To: valve design
Subject: kick-off, 3/4 in brass ball valve with built-in drain

Our irrigation and workshop customers shut off outdoor lines every autumn, then have to break a joint to empty them. We want a brass, quarter-turn ball valve that shuts the line and lets the downstream side be drained at the valve, by hand and without tools. It won't be sold for drinking water. Plan for 200,000 a year.

**Fits**
- Female 3/4-14 NPT to ASME B1.20.1 at both ends, tightened with a 1-1/4 in spanner.
- No more than 75 mm from face to face.
- Nothing higher than 60 mm above the pipe axis, and a handle reach of 115 mm at most from its pivot.
- A wall may stand 40 mm from the pipe axis on one side. The drain must still work there.
- 30 mm between handle and pipe, for gloved fingers.
- Mass up to 0.45 kg, because it often hangs on unsupported pipe.

**Does**
- Clear way of at least 17 mm when open.
- Handle along the pipe when open; clockwise to shut; solid stops at both ends.
- 600 psi (41.4 bar) cold rating, 62 bar shell test, water up to 80 °C.
- Pressure must not be able to drive any part out of the valve, even with the handle and outer fittings removed.
- No more than 80 N of hand force, 15 mm from the handle's end. A 50 N downward push at the same place must not bend anything.
- Two litres standing up to 1 m above the valve must drain within 5 minutes.
- 5,000 open-and-shut cycles. A weep at the handle must be curable without taking the valve off the pipe.

**Cost**
Factory cost of 6 US dollars or less, assembled and tested. Brass will be the largest item, so watch what we buy as well as what we ship.

---

**What the numbers ask for**

The shell test is the pressure case: 62 bar, or 6.2 MPa. The hand sets the other loads. Squeezed seats and packing in a valve of this size should need somewhere between 2 and 6 N m, so I design for 6 and leave the figure to be tested. All my places count from the ball's centre, with x along the pipe and z up the stem.

**Getting a large ball into a short body**

The ball comes first. With a 19 mm bore it has to hide its port completely when shut. In a 31 mm ball the port's edge lies 37.8 degrees off the port's axis, and the seats touch 42 degrees off the pipe's axis. After 1.8 degrees of play in the drive and a 0.4 mm broken edge, more than 1 mm of unbroken sphere is left between port and seat. A 28 mm ball has only 1.1 mm between port edge and seat bore before play and edge break, and these use it up.

A one-piece body, loaded through the pipe socket, would save a joint. But the socket narrows to under 23 mm, and a 22.5 mm ball in the same proportions has a 13.8 mm bore. That misses the 17 mm. A three-piece body works, but it adds a second large thread, a second leak path and another forging. I choose two pieces: a body with one socket, and an end piece that screws in with M34 x 1.5. That thread's minor diameter, about 32.4 mm, lets the ball through.

The ball floats. Its slot lies along the pipe when shut, so pressure pushes it into the downstream seat with 4.14 MPa x 338 mm² = 1.4 kN. Bearings for the ball would cost money and gain nothing at this load.

The shut ball holds water too, and on an outdoor line frost could burst the chamber round it. So a 3 mm hole is drilled through the ball's wall, facing the supply when shut, to let the swelling water back into the line. It opens the chamber to the supply only, and the downstream seat still shuts the valve.

A plain 40 mm barrel out to both faces would be simple to turn. It would add about 435 mm² x 29 mm of brass, or 105 g, and bring the valve to at least 0.49 kg. So only the joint is 40 mm across. The chamber is 37 mm, and the ends are octagons 31.5 mm across flats for the spanner.

The chamber wall is 2.25 mm. At 62 bar its hoop stress is 6.2 x 32.5 / 4.5 = 45 MPa, and behind the pipe thread's first turns it is about 33 MPa. I allow 100 MPa in forged brass.

**Brass bought and brass shipped**

The neck and drain stand out at right angles. Cut from solid, the body needs a block of about 51.5 x 49.5 x 49.5 mm, which is 1.06 kg of brass for a 0.17 kg piece. The cost aim rules that out. Body and end piece are hot forged in CW617N, then bored, faced and threaded; the end piece's flats are machined too. The body's dies part through the pipe and stem axes, so the stop lug and drain boss stand along the pull with 3 degrees of draft.

The ball, stem, gland nut and drain cap are turned from C360. The ball is polished and plated with nickel and chrome, for 5,000 cycles against soft seats. Seats, packing and thrust washer are turned PTFE, which stands the 80 °C water and turns with little friction.

Each seat is 0.1 mm longer than its room once the flange is home. Its back is dished by 0.2 mm, so that the lip can spring and follow wear.

**A stem that cannot leave**

The stem goes in from inside. Its 12.5 mm collar cannot pass the 9.5 mm neck hole, even with gland and lever off. The stem is 31.2 mm long, so it can stand upright inside the chamber before it rises into the neck.

O-rings would seal it, but a worn one means dismantling. A PTFE packing under a threaded gland nut can be tightened in place. I leave 0.9 mm under the nut's head: about 0.3 for the first tightening, the rest for wear.

**Handle, fingers and stops**

A flat lever at the stem's top would leave 18 mm above the pipe, too little for a glove. The lever therefore cranks up by 16.5 mm. This gives 34.9 mm under the grip, with its top 53.4 mm above the axis.

The grip ends 103 mm from the stem, so the hand works at 88 mm: 6 N m / 0.088 m = 68 N. A reach of 80 mm would put the hand at 65 mm and need 92 N.

The strip is steel, 16 x 2.66 mm. The 50 N downward push bends it hardest beside the stem's hole, where 10.9 mm of width is left: 50 x 84.5 = 4,225 N mm, or 329 MPa against a yield of 355. At 2 mm thick it would see 581 MPa and yield. The stem's flats see 87 MPa from the same push.

Two tabs, folded down from the same strip, meet a lug on the neck 90 degrees apart. The stops cost no extra piece, and they spare the ball's slot. The tabs' inside radius is only 0.83 of the thickness, so the S355 must be the cold-forming grade, S355MC. A progressive die makes the lever at this volume. It is zinc plated, and soft PVC is moulded over the handle.

The lever points over the drain end when open and swings away from the drain's side when shut, so the wall can be on that side.

**The drain**

The drain must enter between the downstream seat and the pipe. A boss with its own length of body, clear of chamber and flats, would add about 12 mm and make the valve 80 mm long. I let it rise from the shoulder between them at x = -18. This leaves a little under 10 mm of clear flat beside it for the spanner.

The passage is 3 mm. From a 1 m head, 0.6 x 7.07 mm² x 4.43 m/s gives 18.8 ml/s at the start, and two litres take about 3.5 minutes as the level falls. A 2 mm hole would take 8.

A knurled cap presses a 2 mm EPDM disc onto the nipple's end. Loosened, it lets water out through a 1.5 mm side hole. For full flow it comes off.

**Bought parts and assembly**

The lever nut is a stainless M8 to ISO 4032 on a stainless ribbed lock washer, since both get wet beside the brass stem.

1. Press a seat into the body.
2. With the tang along the pipe, pass the stem and its thrust washer through the chamber and up the neck.
3. Slide the ball onto the tang, with its small hole facing out of the body's open joint.
4. Press the other seat into the end piece, put sealant on the thread and screw it home.
5. Fit the packing and gland nut.
6. Open the valve by turning the stem anticlockwise. Fit the lever over the drain end, then washer and nut.
7. Push the disc into the cap and screw the cap on.
8. Shut the valve and see that the ball's hole shows in the supply socket. Then air-test the shell half open and, with air from the supply end only, the downstream seat shut.

**Check against the memo**

- Pipe threads and spanner: met, 3/4-14 NPT at both ends and 31.5 mm flats for a 31.75 mm jaw.
- Length: met, 68 mm of 75.
- Height and reach: met, 53.4 mm of 60 and 103 mm of 115.
- Wall at 40 mm: met with the wall on the drain's side. The cap reaches 32.3 mm when tight and 38.5 mm as it clears the nipple. On the other side the lever would hit the wall before it shuts, so there the valve must be fitted with its stem pointing down or away from the wall.
- Finger room: met, 34.9 mm against 30.
- Mass: met, about 0.39 kg of 0.45.
- Clear way: met. It is 19 mm in line, and 18.2 mm if all 1.8 degrees of play leave the ball askew.
- Quarter turn, clockwise, two stops: met.
- Pressure: stress is met in the plain chamber wall, 45 MPa of the 100 allowed. It isn't shown at the neck's hole, nor in the sockets once a tapered pipe wedges them; both have to be worked out. Tightness is to be tested.
- Nothing driven out: met for the stem, by its collar. Missed for the packing: with the gland nut off, only its light grip holds it, so the line must be without pressure first. Before release the nut must be made captive, yet still tighten. The catch has to be worked out: the neck has less than 1 mm left for it above the nut's thread, and the stem can't grow by even 1 mm to make room, as it must still stand upright in the chamber. The model doesn't have it yet.
- Hand force: 68 N by estimate, to be tested.
- Downward push: met only at nominal thickness, 329 MPa in the lever against a yield of 355. Below 2.56 mm, which the strip's usual tolerance allows, it yields. The strip must be thicker: 3 mm would see 258 MPa.
- Draining: met by calculation with the cap off, 3.5 minutes; to be tested. With the cap only loosened it takes about 14. Whether fingers alone can tighten and loosen the cap is also to be tested.
- Water at 80 °C and 5,000 cycles: to be tested.
- Weep at the handle: met. The gland tightens on the pipe, with the lever off and 0.6 mm left for wear.
- Cost: not costed; it must be, against the 6 dollars, before tools are ordered. The forgings, the floating ball and the stops folded from the lever serve it.

There are weak spots that stay open:

- At 6 N m the lever bears on the stem's flats with a peak of about 305 MPa, against a yield near 310, if the nut's friction carries nothing. If the valve stiffens until it takes the full 80 N, that is 7 N m and about 356 MPa, and the joint then relies on that friction. The stem needs longer flats or a stronger metal.
- The lever also fits reversed, and its stops are then wrong. Its hole and the stem must be keyed to fit one way only.
- The slot takes the ball either way round, and the shut valve can leak if the hole faces the drain end. Only the look into the supply socket is sure to catch this. A valve fitted to the pipe the wrong way round can leak in the same way. Slot and tang need such a key too, and the body a flow arrow; the model has neither yet.
- The lever's zinc will corrode before anything else does; an outdoor exposure test must show whether it lasts.
- With the stem upright, the drain is level with the pipe's axis, so the lower half of the waterway stays wet. The freezing test must include that water.
- Both brasses contain lead, which bars the valve from drinking water; the memo doesn't ask for that use.

One more could stop the release: frost could still burst the chamber if the ball's hole ices up before the water behind it has frozen. Before release, a freezing test must show whether 3 mm is enough.

design.py (build123d, millimetres) builds the pieces and their assembly, and ends with product, the parts list, where each made piece names the folder of its shop programs. Its other words: bodies: what moves as one, the first standing still; joins: how the copies of a body hold; joints: a tree, each at 0 in the pose drawn; holds_by: the pair that keeps a setting, or hand, or load; stops: copies that meet at the end of a range; order: each copy with the way it comes from, and how far; show: about six seconds of the product at work; stands: false if it is held, hung or bolted down; mounted: what a wall, door or bench holds; comes_out: pulls right out; yearly: how many are made in a year; spec: the ratings, loads, sizes and flows of such a product; turn: leaves its place by turning.

FILE: design.py
"""Two-piece brass ball valve, 3/4 NPT, full port, with lever and drain cap."""
from math import atan, copysign, cos, degrees, radians, sin, tan

from build123d import *


# Places count from the ball's centre: x along the pipe, z up the stem, the drain toward -y.
DRAFT, BLEND = 3, 1.5
SLOPE = tan(radians(DRAFT))
RELIEF, LEAD_IN = 1.5, 0.2  # run-out and countersink of the fine threads

# Pipe ends: female 3/4-14 NPT, ASME B1.20.1
NPT_PITCH, NPT_TAPER, NPT_ANGLE = 25.4 / 14, 1 / 16, 60
NPT_PITCH_D, NPT_H, NPT_FLAT = 25.12, 0.8 * NPT_PITCH, 0.07
NPT_MAJOR, NPT_MINOR = NPT_PITCH_D + NPT_H, NPT_PITCH_D - NPT_H  # at the socket's face
SOCKET_DEPTH, SOCKET_TURNS = 16.5, 8.5  # takes a pipe wrench-tight and one turn further
SOCKET_RELIEF, SOCKET_RELIEF_D = 2, 26
FLATS, FLATS_CORNER_R = 31.5, 4  # for a 1-1/4 in spanner
MOUTH_D, FACE_D = 27.8, 30.2

# Ball and seats
BORE, BALL_D, BALL_EDGE_R = 19, 31, 0.4
SLOT_W, SLOT_FLOOR = 5, 12.3
FROST_D = 3  # the hole that lets freezing water swell out of the shut ball into the supply
SEAT_D, SEAT_BACK, SEAT_T, SEAT_CHAMFER = 26, 14, 3.8, 0.5
SEAT_HEEL_D, SEAT_DISH = 23, 0.2  # the back is dished inside its heel, so the lip springs
SEAT_LAND, SEAT_WAIST = 1, 0.2  # ahead of its land the seat has room to swell in the pocket
SEAT_ANGLE = 42  # from the pipe's axis to where the ball meets the conical face
SEAT_SQUEEZE = 0.1  # with the flange home, each free seat is so much longer than its room
SEAT_X = SEAT_BACK + 0.4 * SEAT_SQUEEZE  # drawn free, pressed into both pocket and ball

# Body
BODY_END, BODY_CROWN, JOINT_X, JOINT_SEAM = -35.5, 15, 16, 0.2
CHAMBER_D, COLLAR_D = 37, 40
SHOULDER_X, SHOULDER_L, SHOULDER_R = -18.5, 2.2, 3
COLLAR_X, COLLAR_RAMP = 4, 2
FLASH_W, FLASH_H = 0.6, 0.12
NECK_D, NECK_TOP = 16.5, 29.5
LUG_X, LUG_Z, LUG_W, LUG_H, LUG_REACH = -1, 24.2, 4.4, 7, 13
LUG_R, LUG_ROOT_R, LUG_EDGE_R = 1.4, 0.8, 0.4
CAVITY_D, CAVITY_END, CAVITY_CHAMFER = 32.5, -11, 1.5
JOINT_D, JOINT_PITCH, JOINT_DEPTH = 34, 1.5, 9

# End piece
END_X, END_CROWN, END_CLOCK = 32.5, 30, 5
FLANGE_T, FLANGE_R, FLATS_ROOT_R = 2.5, 0.8, 0.8
SPIGOT_END, SPIGOT_CORE, SPIGOT_RELIEF, POCKET_CHAMFER = 7.8, 32, 2, 1.5

# Stem
STEM_TOP, STEM_FLATS, STEM_CHAMFER = 43.8, 5, 0.7
STEM_THREAD, STEM_PITCH, STEM_THREAD_L = 8, 1.25, 7.4
KEY_D, KEY_H = 8.5, 2.5  # the plain part of the flats, inside the lever
STEM_HOLE = 9.5
STEM_D = STEM_HOLE - 0.06  # a running fit in the neck
STEP_D, STEP_CONE = 9.2, 0.5  # the lever's step, and the cone below it that leads the packing on
TANG_W, TANG_Z = SLOT_W - 0.2, SLOT_FLOOR + 0.3  # the play lets the seats centre the ball
HEAD_D, HEAD_Z, HEAD_T = 12.5, 15.7, 1.5  # the collar that keeps the stem from blowing out
THRUST_T, THRUST_BORE, RECESS_D = 0.8, 9.6, 12.8
RECESS_Z = HEAD_Z + HEAD_T + THRUST_T

# Packing and gland nut
PACKING_D, PACKING_BORE, PACKING_Z, PACKING_H = 12, STEM_D - 0.02, 19.5, 3
PACKING_CHAMFER = 0.3  # on the end that goes in first
PACKING_GRIP = 0.04  # drawn just gripping, before the gland nut is tightened to 3 N m
GLAND_D, GLAND_PITCH, GLAND_CORE = 13, 0.75, 11.9
GLAND_BORE, GLAND_NOSE = STEM_HOLE + 0.1, 2.8
NECK_CORE, NECK_CORE_L, NECK_THREAD_L = 12.3, 7.3, 7  # the packing passes clear of the thread's crests
TAKE_UP = 0.9  # drawn open; the first 0.3 of it squeezes the packing by a tenth, the rest is for wear
GLAND_Z, GLAND_HEAD_Z, GLAND_TOP = PACKING_Z + PACKING_H - PACKING_GRIP, NECK_TOP + TAKE_UP, 32.6
GLAND_FLATS, GLAND_FACE_D, GLAND_CLOCK, HEX_CHAMFER = 14, 13.6, 35, 30

# Lever, of 12 gauge strip, and grip
LEVER_T, LEVER_W = 2.66, 16
LEVER_Z, LEVER_REACH = 33, 101.5
CRANK_X, CRANK_RISE, CRANK_ANGLE = -14.5, 16.5, 45
KNEE_X = CRANK_X - CRANK_RISE / tan(radians(CRANK_ANGLE))
FOOT_R, KNEE_R, TAB_R = 3, 10, 2.2
TAB_DROP, TAB_WAIST, TAB_CORNER = 10.4, 5, 1.35
TAB_BACK, TAB_ROOT, TAB_FLARE = 10.5, 4.5, 3
LUG_FLANK = LUG_W / 2 + (LUG_REACH - LEVER_W / 2 - TAB_R) * SLOPE  # half the drafted lug, where the tabs meet it
OPEN_STOP, SHUT_STOP = LUG_FLANK - LUG_X, LUG_FLANK + LUG_X
KEY_PLAY = 0.1
COAT, COAT_EDGE = 1.25, 1.5
GRIP_X, GRIP_R, GRIP_LIP_R = -27.5, 2.3, 0.6
REST_D, REST_XS = 2.5, (-48, -69, -90)  # the mould's rests for the lever leave holes under the grip

# Lever nut, tightened to 4 N m, and lock washer
NUT_FLATS, NUT_H, NUT_FACE_D, NUT_SINK, NUT_CLOCK = 13, 6.8, 11.6, 0.35, 37
WASHER_D, WASHER_BORE, WASHER_T = 13, 8.4, 1.2

# Drain
DRAIN_X, BOSS_D, BOSS_REACH, BOSS_CHAMFER = -18, 12, 21, 0.8
DRAIN_D, NIPPLE_REACH = 3, 29.5
NIPPLE_D, NIPPLE_PITCH, NIPPLE_CORE, NIPPLE_NOSE = 8, 1, 6.7, 1.5
CAP_D, CAP_L, CAP_CHAMFER = 11.7, 9, 0.4
KNURLS, KNURL_DEPTH, KNURL_R = 36, 0.4, 0.2
CAP_FLOOR, CAP_RECESS_D, CAP_RECESS_L = 1.2, 8.4, 3.8
VENT_D, VENT_Z = 1.5, 4.1
SEAL_D, SEAL_T, SEAL_SQUEEZE = 8.7, 2, 0.4
CAP_REACH = NIPPLE_REACH + SEAL_T - SEAL_SQUEEZE + CAP_FLOOR

AXIS_Z = COLLAR_D / 2 + FLASH_H
PIPE, DRAIN = Plane.YZ, Plane.XZ.shift_origin((DRAIN_X, 0, 0))
CUT = Mode.SUBTRACT


def rod(d, start, end, plane=Plane.XY, mode=Mode.ADD, end_d=None):
    """A cylinder, or a cone to end_d, along the plane's normal."""
    with Locations(Plane(plane.offset((start + end) / 2).origin, plane.x_dir, plane.z_dir * (end - start))):
        if end_d is None:
            Cylinder(d / 2, abs(end - start), mode=mode)
        else:
            Cone(d / 2, end_d / 2, abs(end - start), mode=mode)


def rim(piece, d, at, plane=Plane.XY):
    """The circular edge of diameter d at that place on the plane's normal."""
    return [e for e in piece.edges().filter_by(GeomType.CIRCLE)
            if abs(e.radius - d / 2) + (e.arc_center - plane.offset(at).origin).length < 0.01]


def crown(d, face, inward, angle, plane=Plane.XY, reach=2):
    """A turned chamfer across flats or knurls, which leaves an end face of diameter d."""
    with BuildSketch(Plane(plane.origin, plane.x_dir, -plane.y_dir), mode=Mode.PRIVATE) as corner:
        with Locations((d / 2, face)):
            Polygon((0, 0), (reach, 0), (reach, inward * reach * tan(radians(angle))), align=None)
    revolve(corner.sketch, Axis(plane.origin, plane.z_dir), mode=CUT)


def male_thread(d, core, start, tip, plane=Plane.XY):
    """A thread at its major diameter, chamfered to the core at its tip."""
    full = tip + copysign((d - core) / 2, start - tip)
    rod(d, start, full, plane)
    rod(d, full, tip, plane, end_d=core)


def female_thread(d, mouth, end, plane=Plane.XY):
    """A thread at its major diameter, countersunk at its mouth."""
    rod(d, mouth, end, plane, CUT)
    rod(d + 2 * LEAD_IN, mouth, mouth + copysign(LEAD_IN, end - mouth), plane, CUT, d)


def pipe_thread():
    """The groove of a 3/4-14 NPT socket, winding up its taper from the face at z = 0."""
    cone, depth = atan(NPT_TAPER / 2), NPT_H + NPT_FLAT / 2
    with BuildPart() as groove:
        with BuildLine():
            Helix(NPT_PITCH / cos(cone), SOCKET_TURNS * NPT_PITCH, NPT_MAJOR / 2, cone_angle=-degrees(cone))
        with BuildSketch(Plane.XZ):
            with Locations((NPT_MAJOR / 2, 0)):
                Trapezoid(NPT_FLAT + 2 * depth * tan(radians(NPT_ANGLE / 2)), depth, 90 - NPT_ANGLE / 2,
                          rotation=-90, align=(Align.CENTER, Align.MAX))
        sweep(is_frenet=True)
    return groove.part


def pipe_end(face, inward, crown_angle):
    """The crowned face of a wrench end, and its 3/4-14 NPT socket: taper bore, countersink, relief and thread."""
    mouth = Plane((face, 0, 0), (0, 1, 0), (inward, 0, 0))
    crown(FACE_D, 0, 1, crown_angle, mouth)
    rod(NPT_MINOR, 0, SOCKET_DEPTH, mouth, CUT, NPT_MINOR - SOCKET_DEPTH * NPT_TAPER)
    rod(MOUTH_D, 0, (MOUTH_D - BORE) / 2, mouth, CUT, BORE)
    rod(SOCKET_RELIEF_D, SOCKET_DEPTH - SOCKET_RELIEF, SOCKET_DEPTH, mouth, CUT)
    add(mouth * pipe_thread(), mode=CUT)


def octagon(flats):
    with BuildSketch() as outline:
        RegularPolygon(flats / 2, 8, major_radius=False)
        fillet(outline.vertices(), FLATS_CORNER_R)
    return outline.sketch


def body_form(stock=0):
    """The body's forged outside, parted through pipe and stem; stock lengthens both ends and the neck."""
    with BuildPart() as form:
        with BuildSketch() as barrel:
            Polygon((SHOULDER_X - SHOULDER_L, 0), (JOINT_X + stock, 0), (JOINT_X + stock, COLLAR_D / 2),
                    (COLLAR_X + COLLAR_RAMP, COLLAR_D / 2), (COLLAR_X, CHAMBER_D / 2),
                    (SHOULDER_X + SHOULDER_L, CHAMBER_D / 2), (SHOULDER_X - SHOULDER_L, FLATS - CHAMBER_D / 2), align=None)
            fillet(barrel.vertices().filter_by_position(Axis.X, SHOULDER_X, 0), SHOULDER_R)
            fillet(barrel.vertices().filter_by_position(Axis.X, 0, JOINT_X / 2), BLEND)
        revolve(axis=Axis.X)
        with BuildSketch(PIPE):
            add(octagon(FLATS))
        extrude(amount=BODY_END - stock)
        fillet(form.edges(Select.NEW), BLEND)
        # Neck and drain boss
        rod(NECK_D, 0, NECK_TOP + stock)
        fillet(form.edges(Select.NEW), BLEND)
        rod(BOSS_D, BOSS_REACH - BOSS_CHAMFER, 0, DRAIN, end_d=BOSS_D + 2 * BOSS_REACH * SLOPE)
        fillet(form.edges(Select.NEW), BLEND)
        # Stop lug
        with BuildSketch(Plane.XZ.offset(LUG_REACH)):
            with Locations((LUG_X, LUG_Z)):
                RectangleRounded(LUG_W, LUG_H, LUG_R)
        extrude(amount=-LUG_REACH / 2, taper=-DRAFT)
        fillet(form.edges(Select.NEW), LUG_ROOT_R)
        fillet(form.faces().filter_by(Plane.XZ).sort_by(Axis.Z)[-1].edges(), LUG_EDGE_R)
        # The seam of the trimmed flash runs all round; it is drawn on the barrel only
        with BuildSketch(Plane.XZ):
            with Locations((0, FLASH_H)):
                add(barrel.sketch)
            mirror(about=Plane.XZ)
        extrude(amount=FLASH_W / 2, both=True)
    return form.part


def make_body():
    with BuildPart() as body:
        add(body_form())
        crown(COLLAR_D - 2 * JOINT_SEAM, JOINT_X, -1, 45, PIPE)
        # Ball chamber, waterway, seat pocket and the thread for the end piece
        rod(CAVITY_D, CAVITY_END, JOINT_X, PIPE, CUT)
        chamfer(rim(body, CAVITY_D, CAVITY_END, PIPE), CAVITY_CHAMFER)
        rod(BORE, BODY_END, 0, PIPE, CUT)
        rod(SEAT_D, -SEAT_BACK, 0, PIPE, CUT)
        female_thread(JOINT_D, JOINT_X, JOINT_X - JOINT_DEPTH, PIPE)
        # Stem guide, recess for its collar, stuffing box and gland thread
        rod(STEM_HOLE, 0, NECK_TOP, mode=CUT)
        rod(RECESS_D, 0, RECESS_Z, mode=CUT)
        rod(PACKING_D, PACKING_Z, NECK_TOP, mode=CUT)
        rod(NECK_CORE, NECK_TOP - NECK_CORE_L, NECK_TOP, mode=CUT)
        female_thread(GLAND_D, NECK_TOP, NECK_TOP - NECK_THREAD_L)
        # Drain nipple
        rod(BOSS_D, BOSS_REACH - BOSS_CHAMFER, BOSS_REACH, DRAIN, end_d=BOSS_D - 2 * BOSS_CHAMFER)
        rod(NIPPLE_CORE, BOSS_REACH, NIPPLE_REACH, DRAIN)
        male_thread(NIPPLE_D, NIPPLE_CORE, BOSS_REACH + RELIEF, NIPPLE_REACH - NIPPLE_NOSE, DRAIN)
        rod(DRAIN_D, 0, NIPPLE_REACH, DRAIN, CUT)
        pipe_end(BODY_END, 1, BODY_CROWN)
    return body.part


def make_end_piece():
    with BuildPart() as end:
        rod(COLLAR_D, JOINT_X, JOINT_X + FLANGE_T, PIPE)
        fillet(rim(end, COLLAR_D, JOINT_X + FLANGE_T, PIPE), FLANGE_R)
        with BuildSketch(PIPE.offset(JOINT_X)):
            add(octagon(FLATS))
        extrude(amount=END_X - JOINT_X)
        fillet(end.edges(Select.NEW), FLATS_ROOT_R)
        # Threaded spigot, waterway and seat pocket
        rod(SPIGOT_CORE, SPIGOT_END, JOINT_X, PIPE)
        male_thread(JOINT_D, SPIGOT_CORE, JOINT_X - SPIGOT_RELIEF, SPIGOT_END, PIPE)
        rod(BORE, 0, END_X, PIPE, CUT)
        rod(SEAT_D, 0, SEAT_BACK, PIPE, CUT)
        chamfer(rim(end, SEAT_D, SPIGOT_END, PIPE), POCKET_CHAMFER)
        pipe_end(END_X, -1, END_CROWN)
    return end.part


def make_ball():
    with BuildPart() as ball:
        Sphere(BALL_D / 2, rotation=(0, 90, 0))
        rod(BORE, -BALL_D, BALL_D, PIPE, CUT)
        fillet(ball.edges().filter_by(GeomType.CIRCLE).group_by(SortBy.RADIUS)[0], BALL_EDGE_R)
        # The slot lies across the bore, so the shut ball floats into the downstream seat
        with Locations((0, 0, SLOT_FLOOR)):
            Box(SLOT_W, BALL_D, BALL_D, align=(Align.CENTER, Align.CENTER, Align.MIN), mode=CUT)
        # The frost hole points toward +y when open, so toward the supply when shut; it is countersunk, as it crosses a seat
        rod(FROST_D, 0, -BALL_D, Plane.XZ, CUT)
        rod(FROST_D, BALL_EDGE_R - BALL_D / 2, -BALL_D, Plane.XZ, CUT, FROST_D + BALL_D + 2 * BALL_EDGE_R)
    return ball.part


def seat_face():
    """Where the seat's conical face ends: its height at the bore, and its diameter at the front."""
    angle = radians(SEAT_ANGLE)
    lip = SEAT_BACK + SEAT_SQUEEZE - (BALL_D - BORE * sin(angle)) / 2 / cos(angle)
    return lip, BORE + 2 * (SEAT_T - lip) / tan(angle)


def make_seat():
    lip, mouth = seat_face()
    land, waist = SEAT_D / 2, SEAT_D / 2 - SEAT_WAIST
    with BuildPart() as seat:
        with BuildSketch(Plane.XZ):
            Polygon((BORE / 2, SEAT_DISH), (SEAT_HEEL_D / 2, 0), (land - SEAT_CHAMFER, 0), (land, SEAT_CHAMFER), (land, SEAT_LAND),
                    (waist, SEAT_LAND + SEAT_WAIST), (waist, SEAT_T), (mouth / 2, SEAT_T), (BORE / 2, lip), align=None)
        revolve(axis=Axis.Z)
    return seat.part


def make_stem():
    with BuildPart() as stem:
        # Threaded top, with the flats that key the lever
        male_thread(STEM_THREAD, STEM_THREAD - 2 * STEM_CHAMFER, LEVER_Z, STEM_TOP)
        rod(KEY_D, LEVER_Z, LEVER_Z + KEY_H)
        Box(HEAD_D, STEM_FLATS, 3 * STEM_TOP, mode=Mode.INTERSECT)
        # Shank, collar and tang
        rod(STEP_D, LEVER_Z, LEVER_Z - STEP_CONE, end_d=STEM_D)
        rod(STEM_D, HEAD_Z, LEVER_Z - STEP_CONE)
        rod(HEAD_D, HEAD_Z, HEAD_Z + HEAD_T)
        with BuildSketch(Plane.XY.offset(TANG_Z)):
            Circle(HEAD_D / 2)
            Rectangle(TANG_W, 2 * HEAD_D, mode=Mode.INTERSECT)
        extrude(amount=HEAD_Z - TANG_Z)
    return stem.part


def ring(outside, bore, height):
    with BuildPart() as plain:
        rod(outside, 0, height)
        Hole(bore / 2)
    return plain.part


def make_thrust_washer():
    return ring(HEAD_D, THRUST_BORE, THRUST_T)


def make_packing():  # the gland nut spreads it against stem and neck
    with BuildPart() as packing:
        add(ring(PACKING_D, PACKING_BORE, PACKING_H))
        chamfer(packing.edges().group_by(Axis.Z)[-1], PACKING_CHAMFER)
    return packing.part


def make_gland_nut():
    with BuildPart() as gland:
        with BuildSketch(Plane.XY.offset(GLAND_HEAD_Z)):
            RegularPolygon(GLAND_FLATS / 2, 6, major_radius=False)
        extrude(amount=GLAND_TOP - GLAND_HEAD_Z)
        crown(GLAND_FACE_D, GLAND_TOP, -1, HEX_CHAMFER)
        # Thread, and the plain nose that presses the packing
        rod(GLAND_CORE, GLAND_Z, GLAND_HEAD_Z)
        male_thread(GLAND_D, GLAND_CORE, GLAND_HEAD_Z - RELIEF, GLAND_Z + GLAND_NOSE)
        rod(GLAND_BORE, GLAND_Z, GLAND_TOP, mode=CUT)
    return gland.part


def crank():
    """The middle line of the lever's strip, from its heel to the centre of its round tip."""
    low, high = LEVER_T / 2, LEVER_T / 2 + CRANK_RISE
    with BuildLine(Plane.XZ) as middle:
        FilletPolyline((LEVER_W / 2, low), (CRANK_X, low), (KNEE_X, high), (LEVER_W / 2 - LEVER_REACH, high),
                       radius=(FOOT_R + low, KNEE_R + low))
    return middle.wire()


def arm(face=0, edge=0):
    """The cranked strip, thickened on each face and edge."""
    path = crank()
    with BuildPart() as strip:
        with BuildSketch(Plane(path @ 0, (0, 1, 0), (1, 0, 0))):
            Rectangle(LEVER_W + 2 * edge, LEVER_T + 2 * face)
        sweep(path=path)
        with Locations(path @ 1):
            Cylinder(LEVER_W / 2 + edge, LEVER_T + 2 * face)
    return strip.part


def stop_tab(back, stop):
    """A tab folded down from the strip's near edge; it begins at x = -back, and narrows round the bend and below it to x = -stop."""
    with BuildPart() as tab:
        for angle in range(0, 91, 15):
            with BuildSketch(Plane((-back, -LEVER_W / 2, -TAB_R)).rotated((90 + angle, 0, 0))):
                with Locations((0, TAB_R)):
                    Rectangle(back + TAB_ROOT + (TAB_FLARE - stop - TAB_ROOT) * angle / 90, LEVER_T, align=Align.MIN)
        loft()
        with BuildSketch(Plane.XZ.offset(LEVER_W / 2 + TAB_R)) as leg:
            Polygon((-back, -TAB_R), (-back, -TAB_DROP), (-stop, -TAB_DROP), (-stop, -TAB_WAIST), (TAB_FLARE - stop, -TAB_R), align=None)
            fillet(leg.vertices().group_by(Axis.Y)[0], TAB_CORNER)
        extrude(amount=LEVER_T)
    return tab.part


def make_lever():
    with BuildPart() as lever:
        add(arm())
        with BuildSketch():
            Circle((KEY_D + KEY_PLAY) / 2)
            Rectangle(LEVER_W, STEM_FLATS + KEY_PLAY, mode=Mode.INTERSECT)
            Polygon((TAB_ROOT, -LEVER_W / 2), (LEVER_W / 2, -LEVER_W / 2), (LEVER_W / 2, -TAB_ROOT), align=None)
        extrude(amount=LEVER_T, mode=CUT)
        # The side tab is the open stop, the heel tab the shut stop
        add(stop_tab(TAB_BACK, OPEN_STOP))
        add(stop_tab(LEVER_W / 2, SHUT_STOP).mirror(Plane((0, 0, 0), z_dir=(1, 1, 0))))
    return lever.part


def grip_form():
    """The grip's outside."""
    with BuildPart() as form:
        add(arm(COAT, COAT_EDGE))
        lengthwise = form.edges().filter_by(lambda e: e.bounding_box().size.X > 1)
        fillet(lengthwise, GRIP_R)
        split(bisect_by=Plane.YZ.offset(GRIP_X), keep=Keep.BOTTOM)
        fillet(form.faces().sort_by(Axis.X)[-1].edges(), GRIP_LIP_R)
    return form.part


def make_grip():
    with BuildPart() as grip:
        add(grip_form())
        add(arm(), mode=CUT)
        with Locations(*[(x, 0, CRANK_RISE) for x in REST_XS]):
            rod(REST_D, 0, -COAT, mode=CUT)
    return grip.part


def make_lock_washer():  # drawn pressed flat, without its ribs
    return ring(WASHER_D, WASHER_BORE, WASHER_T)

def make_lever_nut():
    with BuildPart() as nut:
        with BuildSketch():
            RegularPolygon(NUT_FLATS / 2, 6, major_radius=False)
        extrude(amount=NUT_H)
        crown(NUT_FACE_D, 0, 1, HEX_CHAMFER)
        crown(NUT_FACE_D, NUT_H, -1, HEX_CHAMFER)
        Hole(STEM_THREAD / 2)
        chamfer(rim(nut, STEM_THREAD, 0) + rim(nut, STEM_THREAD, NUT_H), NUT_SINK)
    return nut.part


def knurl():
    """The section of the cap's rod, which is drawn with a straight knurl."""
    with BuildSketch() as section:
        Polygon(*[Vector(CAP_D / 2 - k % 2 * KNURL_DEPTH).rotate(Axis.Z, 180 * k / KNURLS) for k in range(2 * KNURLS)], align=None)
        fillet(section.vertices(), KNURL_R)
    return section.sketch

def make_drain_cap():
    with BuildPart() as cap:
        extrude(knurl(), CAP_L)
        crown(CAP_D - 2 * CAP_CHAMFER, 0, 1, 45)
        crown(CAP_D - 2 * CAP_CHAMFER, CAP_L, -1, 45)
        # Thread, recess for the seal, and the hole by which the water leaves
        female_thread(NIPPLE_D, CAP_L, CAP_FLOOR)
        rod(CAP_RECESS_D, CAP_FLOOR, CAP_FLOOR + CAP_RECESS_L, mode=CUT)
        rod(VENT_D, 0, -CAP_D, Plane.XZ.shift_origin((0, 0, VENT_Z)), CUT)
    return cap.part


def make_drain_seal():
    with BuildPart() as seal:
        rod(SEAL_D, 0, SEAL_T)
    return seal.part


def thread(male, d, pitch, start, end, plane=Plane.XY):
    return {"male": male, "d": d, "pitch": pitch, "from": [*plane.offset(start).origin], "to": [*plane.offset(end).origin]}


if __name__ == "__main__":
    seat = make_seat()
    assembly = Compound(children=[
        Location((0, 0, AXIS_Z)) * make_body(),  # Body-1
        Location((0, 0, AXIS_Z), (END_CLOCK, 0, 0)) * make_end_piece(),  # End piece-1
        Location((0, 0, AXIS_Z)) * make_ball(),  # Ball-1
        Location((-SEAT_X, 0, AXIS_Z), (0, 90, 0)) * seat,  # Seat-1
        Location((SEAT_X, 0, AXIS_Z), (0, -90, 0)) * seat,  # Seat-2
        Location((0, 0, AXIS_Z)) * make_stem(),  # Stem-1
        Location((0, 0, AXIS_Z + HEAD_Z + HEAD_T)) * make_thrust_washer(),  # Thrust washer-1
        Location((0, 0, AXIS_Z + PACKING_Z + PACKING_H), (180, 0, 0)) * make_packing(),  # Packing-1
        Location((0, 0, AXIS_Z), (0, 0, GLAND_CLOCK)) * make_gland_nut(),  # Gland nut-1
        Location((0, 0, AXIS_Z + LEVER_Z)) * make_lever(),  # Lever-1
        Location((0, 0, AXIS_Z + LEVER_Z)) * make_grip(),  # Grip-1
        Location((0, 0, AXIS_Z + LEVER_Z + LEVER_T)) * make_lock_washer(),  # Lock washer-1
        Location((0, 0, AXIS_Z + LEVER_Z + LEVER_T + WASHER_T), (0, 0, NUT_CLOCK)) * make_lever_nut(),  # Lever nut-1
        Location((DRAIN_X, -CAP_REACH, AXIS_Z), (-90, 0, 0)) * make_drain_cap(),  # Drain cap-1
        Location((DRAIN_X, CAP_FLOOR - CAP_REACH, AXIS_Z), (-90, 0, 0)) * make_drain_seal(),  # Drain seal-1
    ])

STEM_DROP = (STEM_TOP + TANG_Z) / 2  # lowered so far, the stem passes along the chamber
TURNED_SHUT = {"at": [0, 0, AXIS_Z], "axis": [0, 0, -1], "angle": 90}
RATED_BAR = 41.4  # 600 psi, cold
product = {
    "name": "Brass ball valve with drain, 3/4 NPT",
    "yearly": 200000,
    "pieces": {
        # The two pipe threads are tapered helices in their pieces; only the straight threads are listed
        "Body": {"folder": "body", "material": "brass CW617N", "finish": "brass", "threads": [
            thread(False, JOINT_D, JOINT_PITCH, JOINT_X, JOINT_X - JOINT_DEPTH, PIPE),
            thread(False, GLAND_D, GLAND_PITCH, NECK_TOP, NECK_TOP - NECK_THREAD_L),
            thread(True, NIPPLE_D, NIPPLE_PITCH, BOSS_REACH + RELIEF, NIPPLE_REACH - NIPPLE_NOSE, DRAIN)]},
        "End piece": {"folder": "end_piece", "material": "brass CW617N", "finish": "brass", "threads": [
            thread(True, JOINT_D, JOINT_PITCH, JOINT_X - SPIGOT_RELIEF, SPIGOT_END, PIPE)]},
        "Ball": {"folder": "ball", "material": "brass C360", "finish": "chrome"},
        "Seat": {"folder": "seat", "material": "PTFE", "finish": "white plastic"},
        "Stem": {"folder": "stem", "material": "brass C360", "finish": "brass", "threads": [
            thread(True, STEM_THREAD, STEM_PITCH, STEM_TOP - STEM_THREAD_L, STEM_TOP)]},
        "Thrust washer": {"folder": "thrust_washer", "material": "PTFE", "finish": "white plastic"},
        "Packing": {"folder": "packing", "material": "PTFE", "finish": "white plastic"},
        "Gland nut": {"folder": "gland_nut", "material": "brass C360", "finish": "brass", "threads": [
            thread(True, GLAND_D, GLAND_PITCH, GLAND_HEAD_Z - RELIEF, GLAND_Z + GLAND_NOSE)]},
        "Lever": {"folder": "lever", "material": "structural steel S355", "finish": "zinc steel"},  # S355MC, for the tight folds
        "Grip": {"folder": "grip", "material": "PVC", "finish": "#c22a32 plastic"},  # soft, plasticised PVC
        "Lock washer": {"bought": "ribbed lock washer M8, 8.4 x 13 x 1.2", "material": "stainless spring steel 301",
                        "finish": "stainless steel", "grams": 0.7},
        "Lever nut": {"bought": "ISO4032 M8", "material": "stainless steel 304", "finish": "stainless steel"},  # A2-70, as it sits wet on brass
        "Drain cap": {"folder": "drain_cap", "material": "brass C360", "finish": "brass", "threads": [
            thread(False, NIPPLE_D, NIPPLE_PITCH, CAP_L, CAP_FLOOR + CAP_RECESS_L)]},
        "Drain seal": {"folder": "drain_seal", "material": "rubber EPDM", "finish": "black rubber"},
    },
    "bodies": {
        # The gland nut is a setting, tightened with the lever off, and the thrust washer lies loose
        "valve": ["Body-1", "End piece-1", "Seat-1", "Seat-2", "Thrust washer-1", "Packing-1", "Gland nut-1"],
        # The ball floats on the tang, and follows it with 1 degree of play each way
        "lever": ["Lever-1", "Grip-1", "Stem-1", "Ball-1", "Lock washer-1", "Lever nut-1"],
        "cap": ["Drain cap-1", "Drain seal-1"],
    },
    "joins": [["Grip-1", "Lever-1", "overmould"],
              ["End piece-1", "Body-1", "glue"]],  # anaerobic thread sealant
    "joints": [
        {"name": "shut", "type": "hinge", "on": "valve", "moves": "lever", "at": [0, 0, AXIS_Z + PACKING_Z], "axis": [0, 0, -1],
         "range": [0, 90], "holds_by": ["Packing-1", "Stem-1"]},  # and more so by the seats' grip on the ball
        {"name": "drain", "type": "screw", "on": "valve", "moves": "cap", "at": [DRAIN_X, -NIPPLE_REACH, AXIS_Z], "axis": [0, -1, 0],
         "pitch": NIPPLE_PITCH, "range": [0, 1800], "comes_out": True, "holds_by": ["Drain seal-1", "Body-1"]},
    ],
    "stops": [{"joint": "shut", "at": angle, "between": ["Lever-1", "Body-1"]} for angle in (0, 90)],
    "order": [  # end piece, gland nut, lever nut and cap are screwed along their moves
        {"put": ["Body-1"]},
        {"put": ["Seat-1"], "from": [1, 0, 0], "travel": 40},
        {"group": "stem", "steps": [{"put": ["Stem-1"]}, {"put": ["Thrust washer-1"], "from": [0, 0, 1], "travel": 30}]},
        {"put": ["@stem"], "turn": TURNED_SHUT, "path": [[0, 0, -STEM_DROP], [40, 0, 0]]},
        # The stem stays turned shut while the ball slides onto its tang; both are turned open later, together
        {"put": ["Ball-1"], "turn": TURNED_SHUT, "from": [1, 0, 0], "travel": 65},
        {"group": "end", "steps": [{"put": ["End piece-1"]}, {"put": ["Seat-2"], "from": [-1, 0, 0], "travel": 15}]},
        {"put": ["@end"], "from": [1, 0, 0], "travel": 95},
        {"put": ["Packing-1"], "from": [0, 0, 1], "travel": 30},
        {"put": ["Gland nut-1"], "from": [0, 0, 1], "travel": 40},
        # The grip is moulded in its place, not slid on
        {"group": "handle", "steps": [{"put": ["Lever-1"]}, {"put": ["Grip-1"], "from": [-1, 0, 0], "travel": 90}]},
        {"put": ["@handle"], "from": [0, 0, 1], "travel": 60},
        {"put": ["Lock washer-1"], "from": [0, 0, 1], "travel": 70},
        {"put": ["Lever nut-1"], "from": [0, 0, 1], "travel": 80},
        {"group": "cap", "steps": [{"put": ["Drain cap-1"]}, {"put": ["Drain seal-1"], "from": [0, 1, 0], "travel": 15}]},
        {"put": ["@cap"], "from": [0, -1, 0], "travel": 30},
    ],
    "show": [{"move": {"shut": 90}, "seconds": 1.5}, {"move": {"drain": 720}, "seconds": 1.5},
             {"move": {"drain": 0}, "seconds": 1.5}, {"move": {"shut": 0}, "seconds": 1.5}],
    "stands": False,
    "mounted": ["Body-1", "End piece-1"],
    "spec": {
        "grams": 385,
        "mates": [["Body-1", "3/4 NPT"], ["End piece-1", "3/4 NPT"]],
        "loads": [*({"in": copy, "bar": RATED_BAR} for copy in ("Body-1", "End piece-1", "Drain cap-1")),
                  {"joint": "shut", "newton_metres": 6}],
        "flows": [
            {"of": "water", "bar": RATED_BAR, "in": [END_X - 2, 0, AXIS_Z], "out": [BODY_END + 2, 0, AXIS_Z],
             "open": {"shut": 0}, "shut": {"shut": 90}, "bore": BORE},
            {"of": "water", "bar": RATED_BAR, "in": [BODY_END + 2, 0, AXIS_Z],
             "out": [DRAIN_X, VENT_Z - CAP_REACH - NIPPLE_PITCH, AXIS_Z - CAP_D / 2 + KNURL_DEPTH],
             "open": {"shut": 90, "drain": 360}, "shut": {"shut": 90, "drain": 0}},
        ],
    },
}
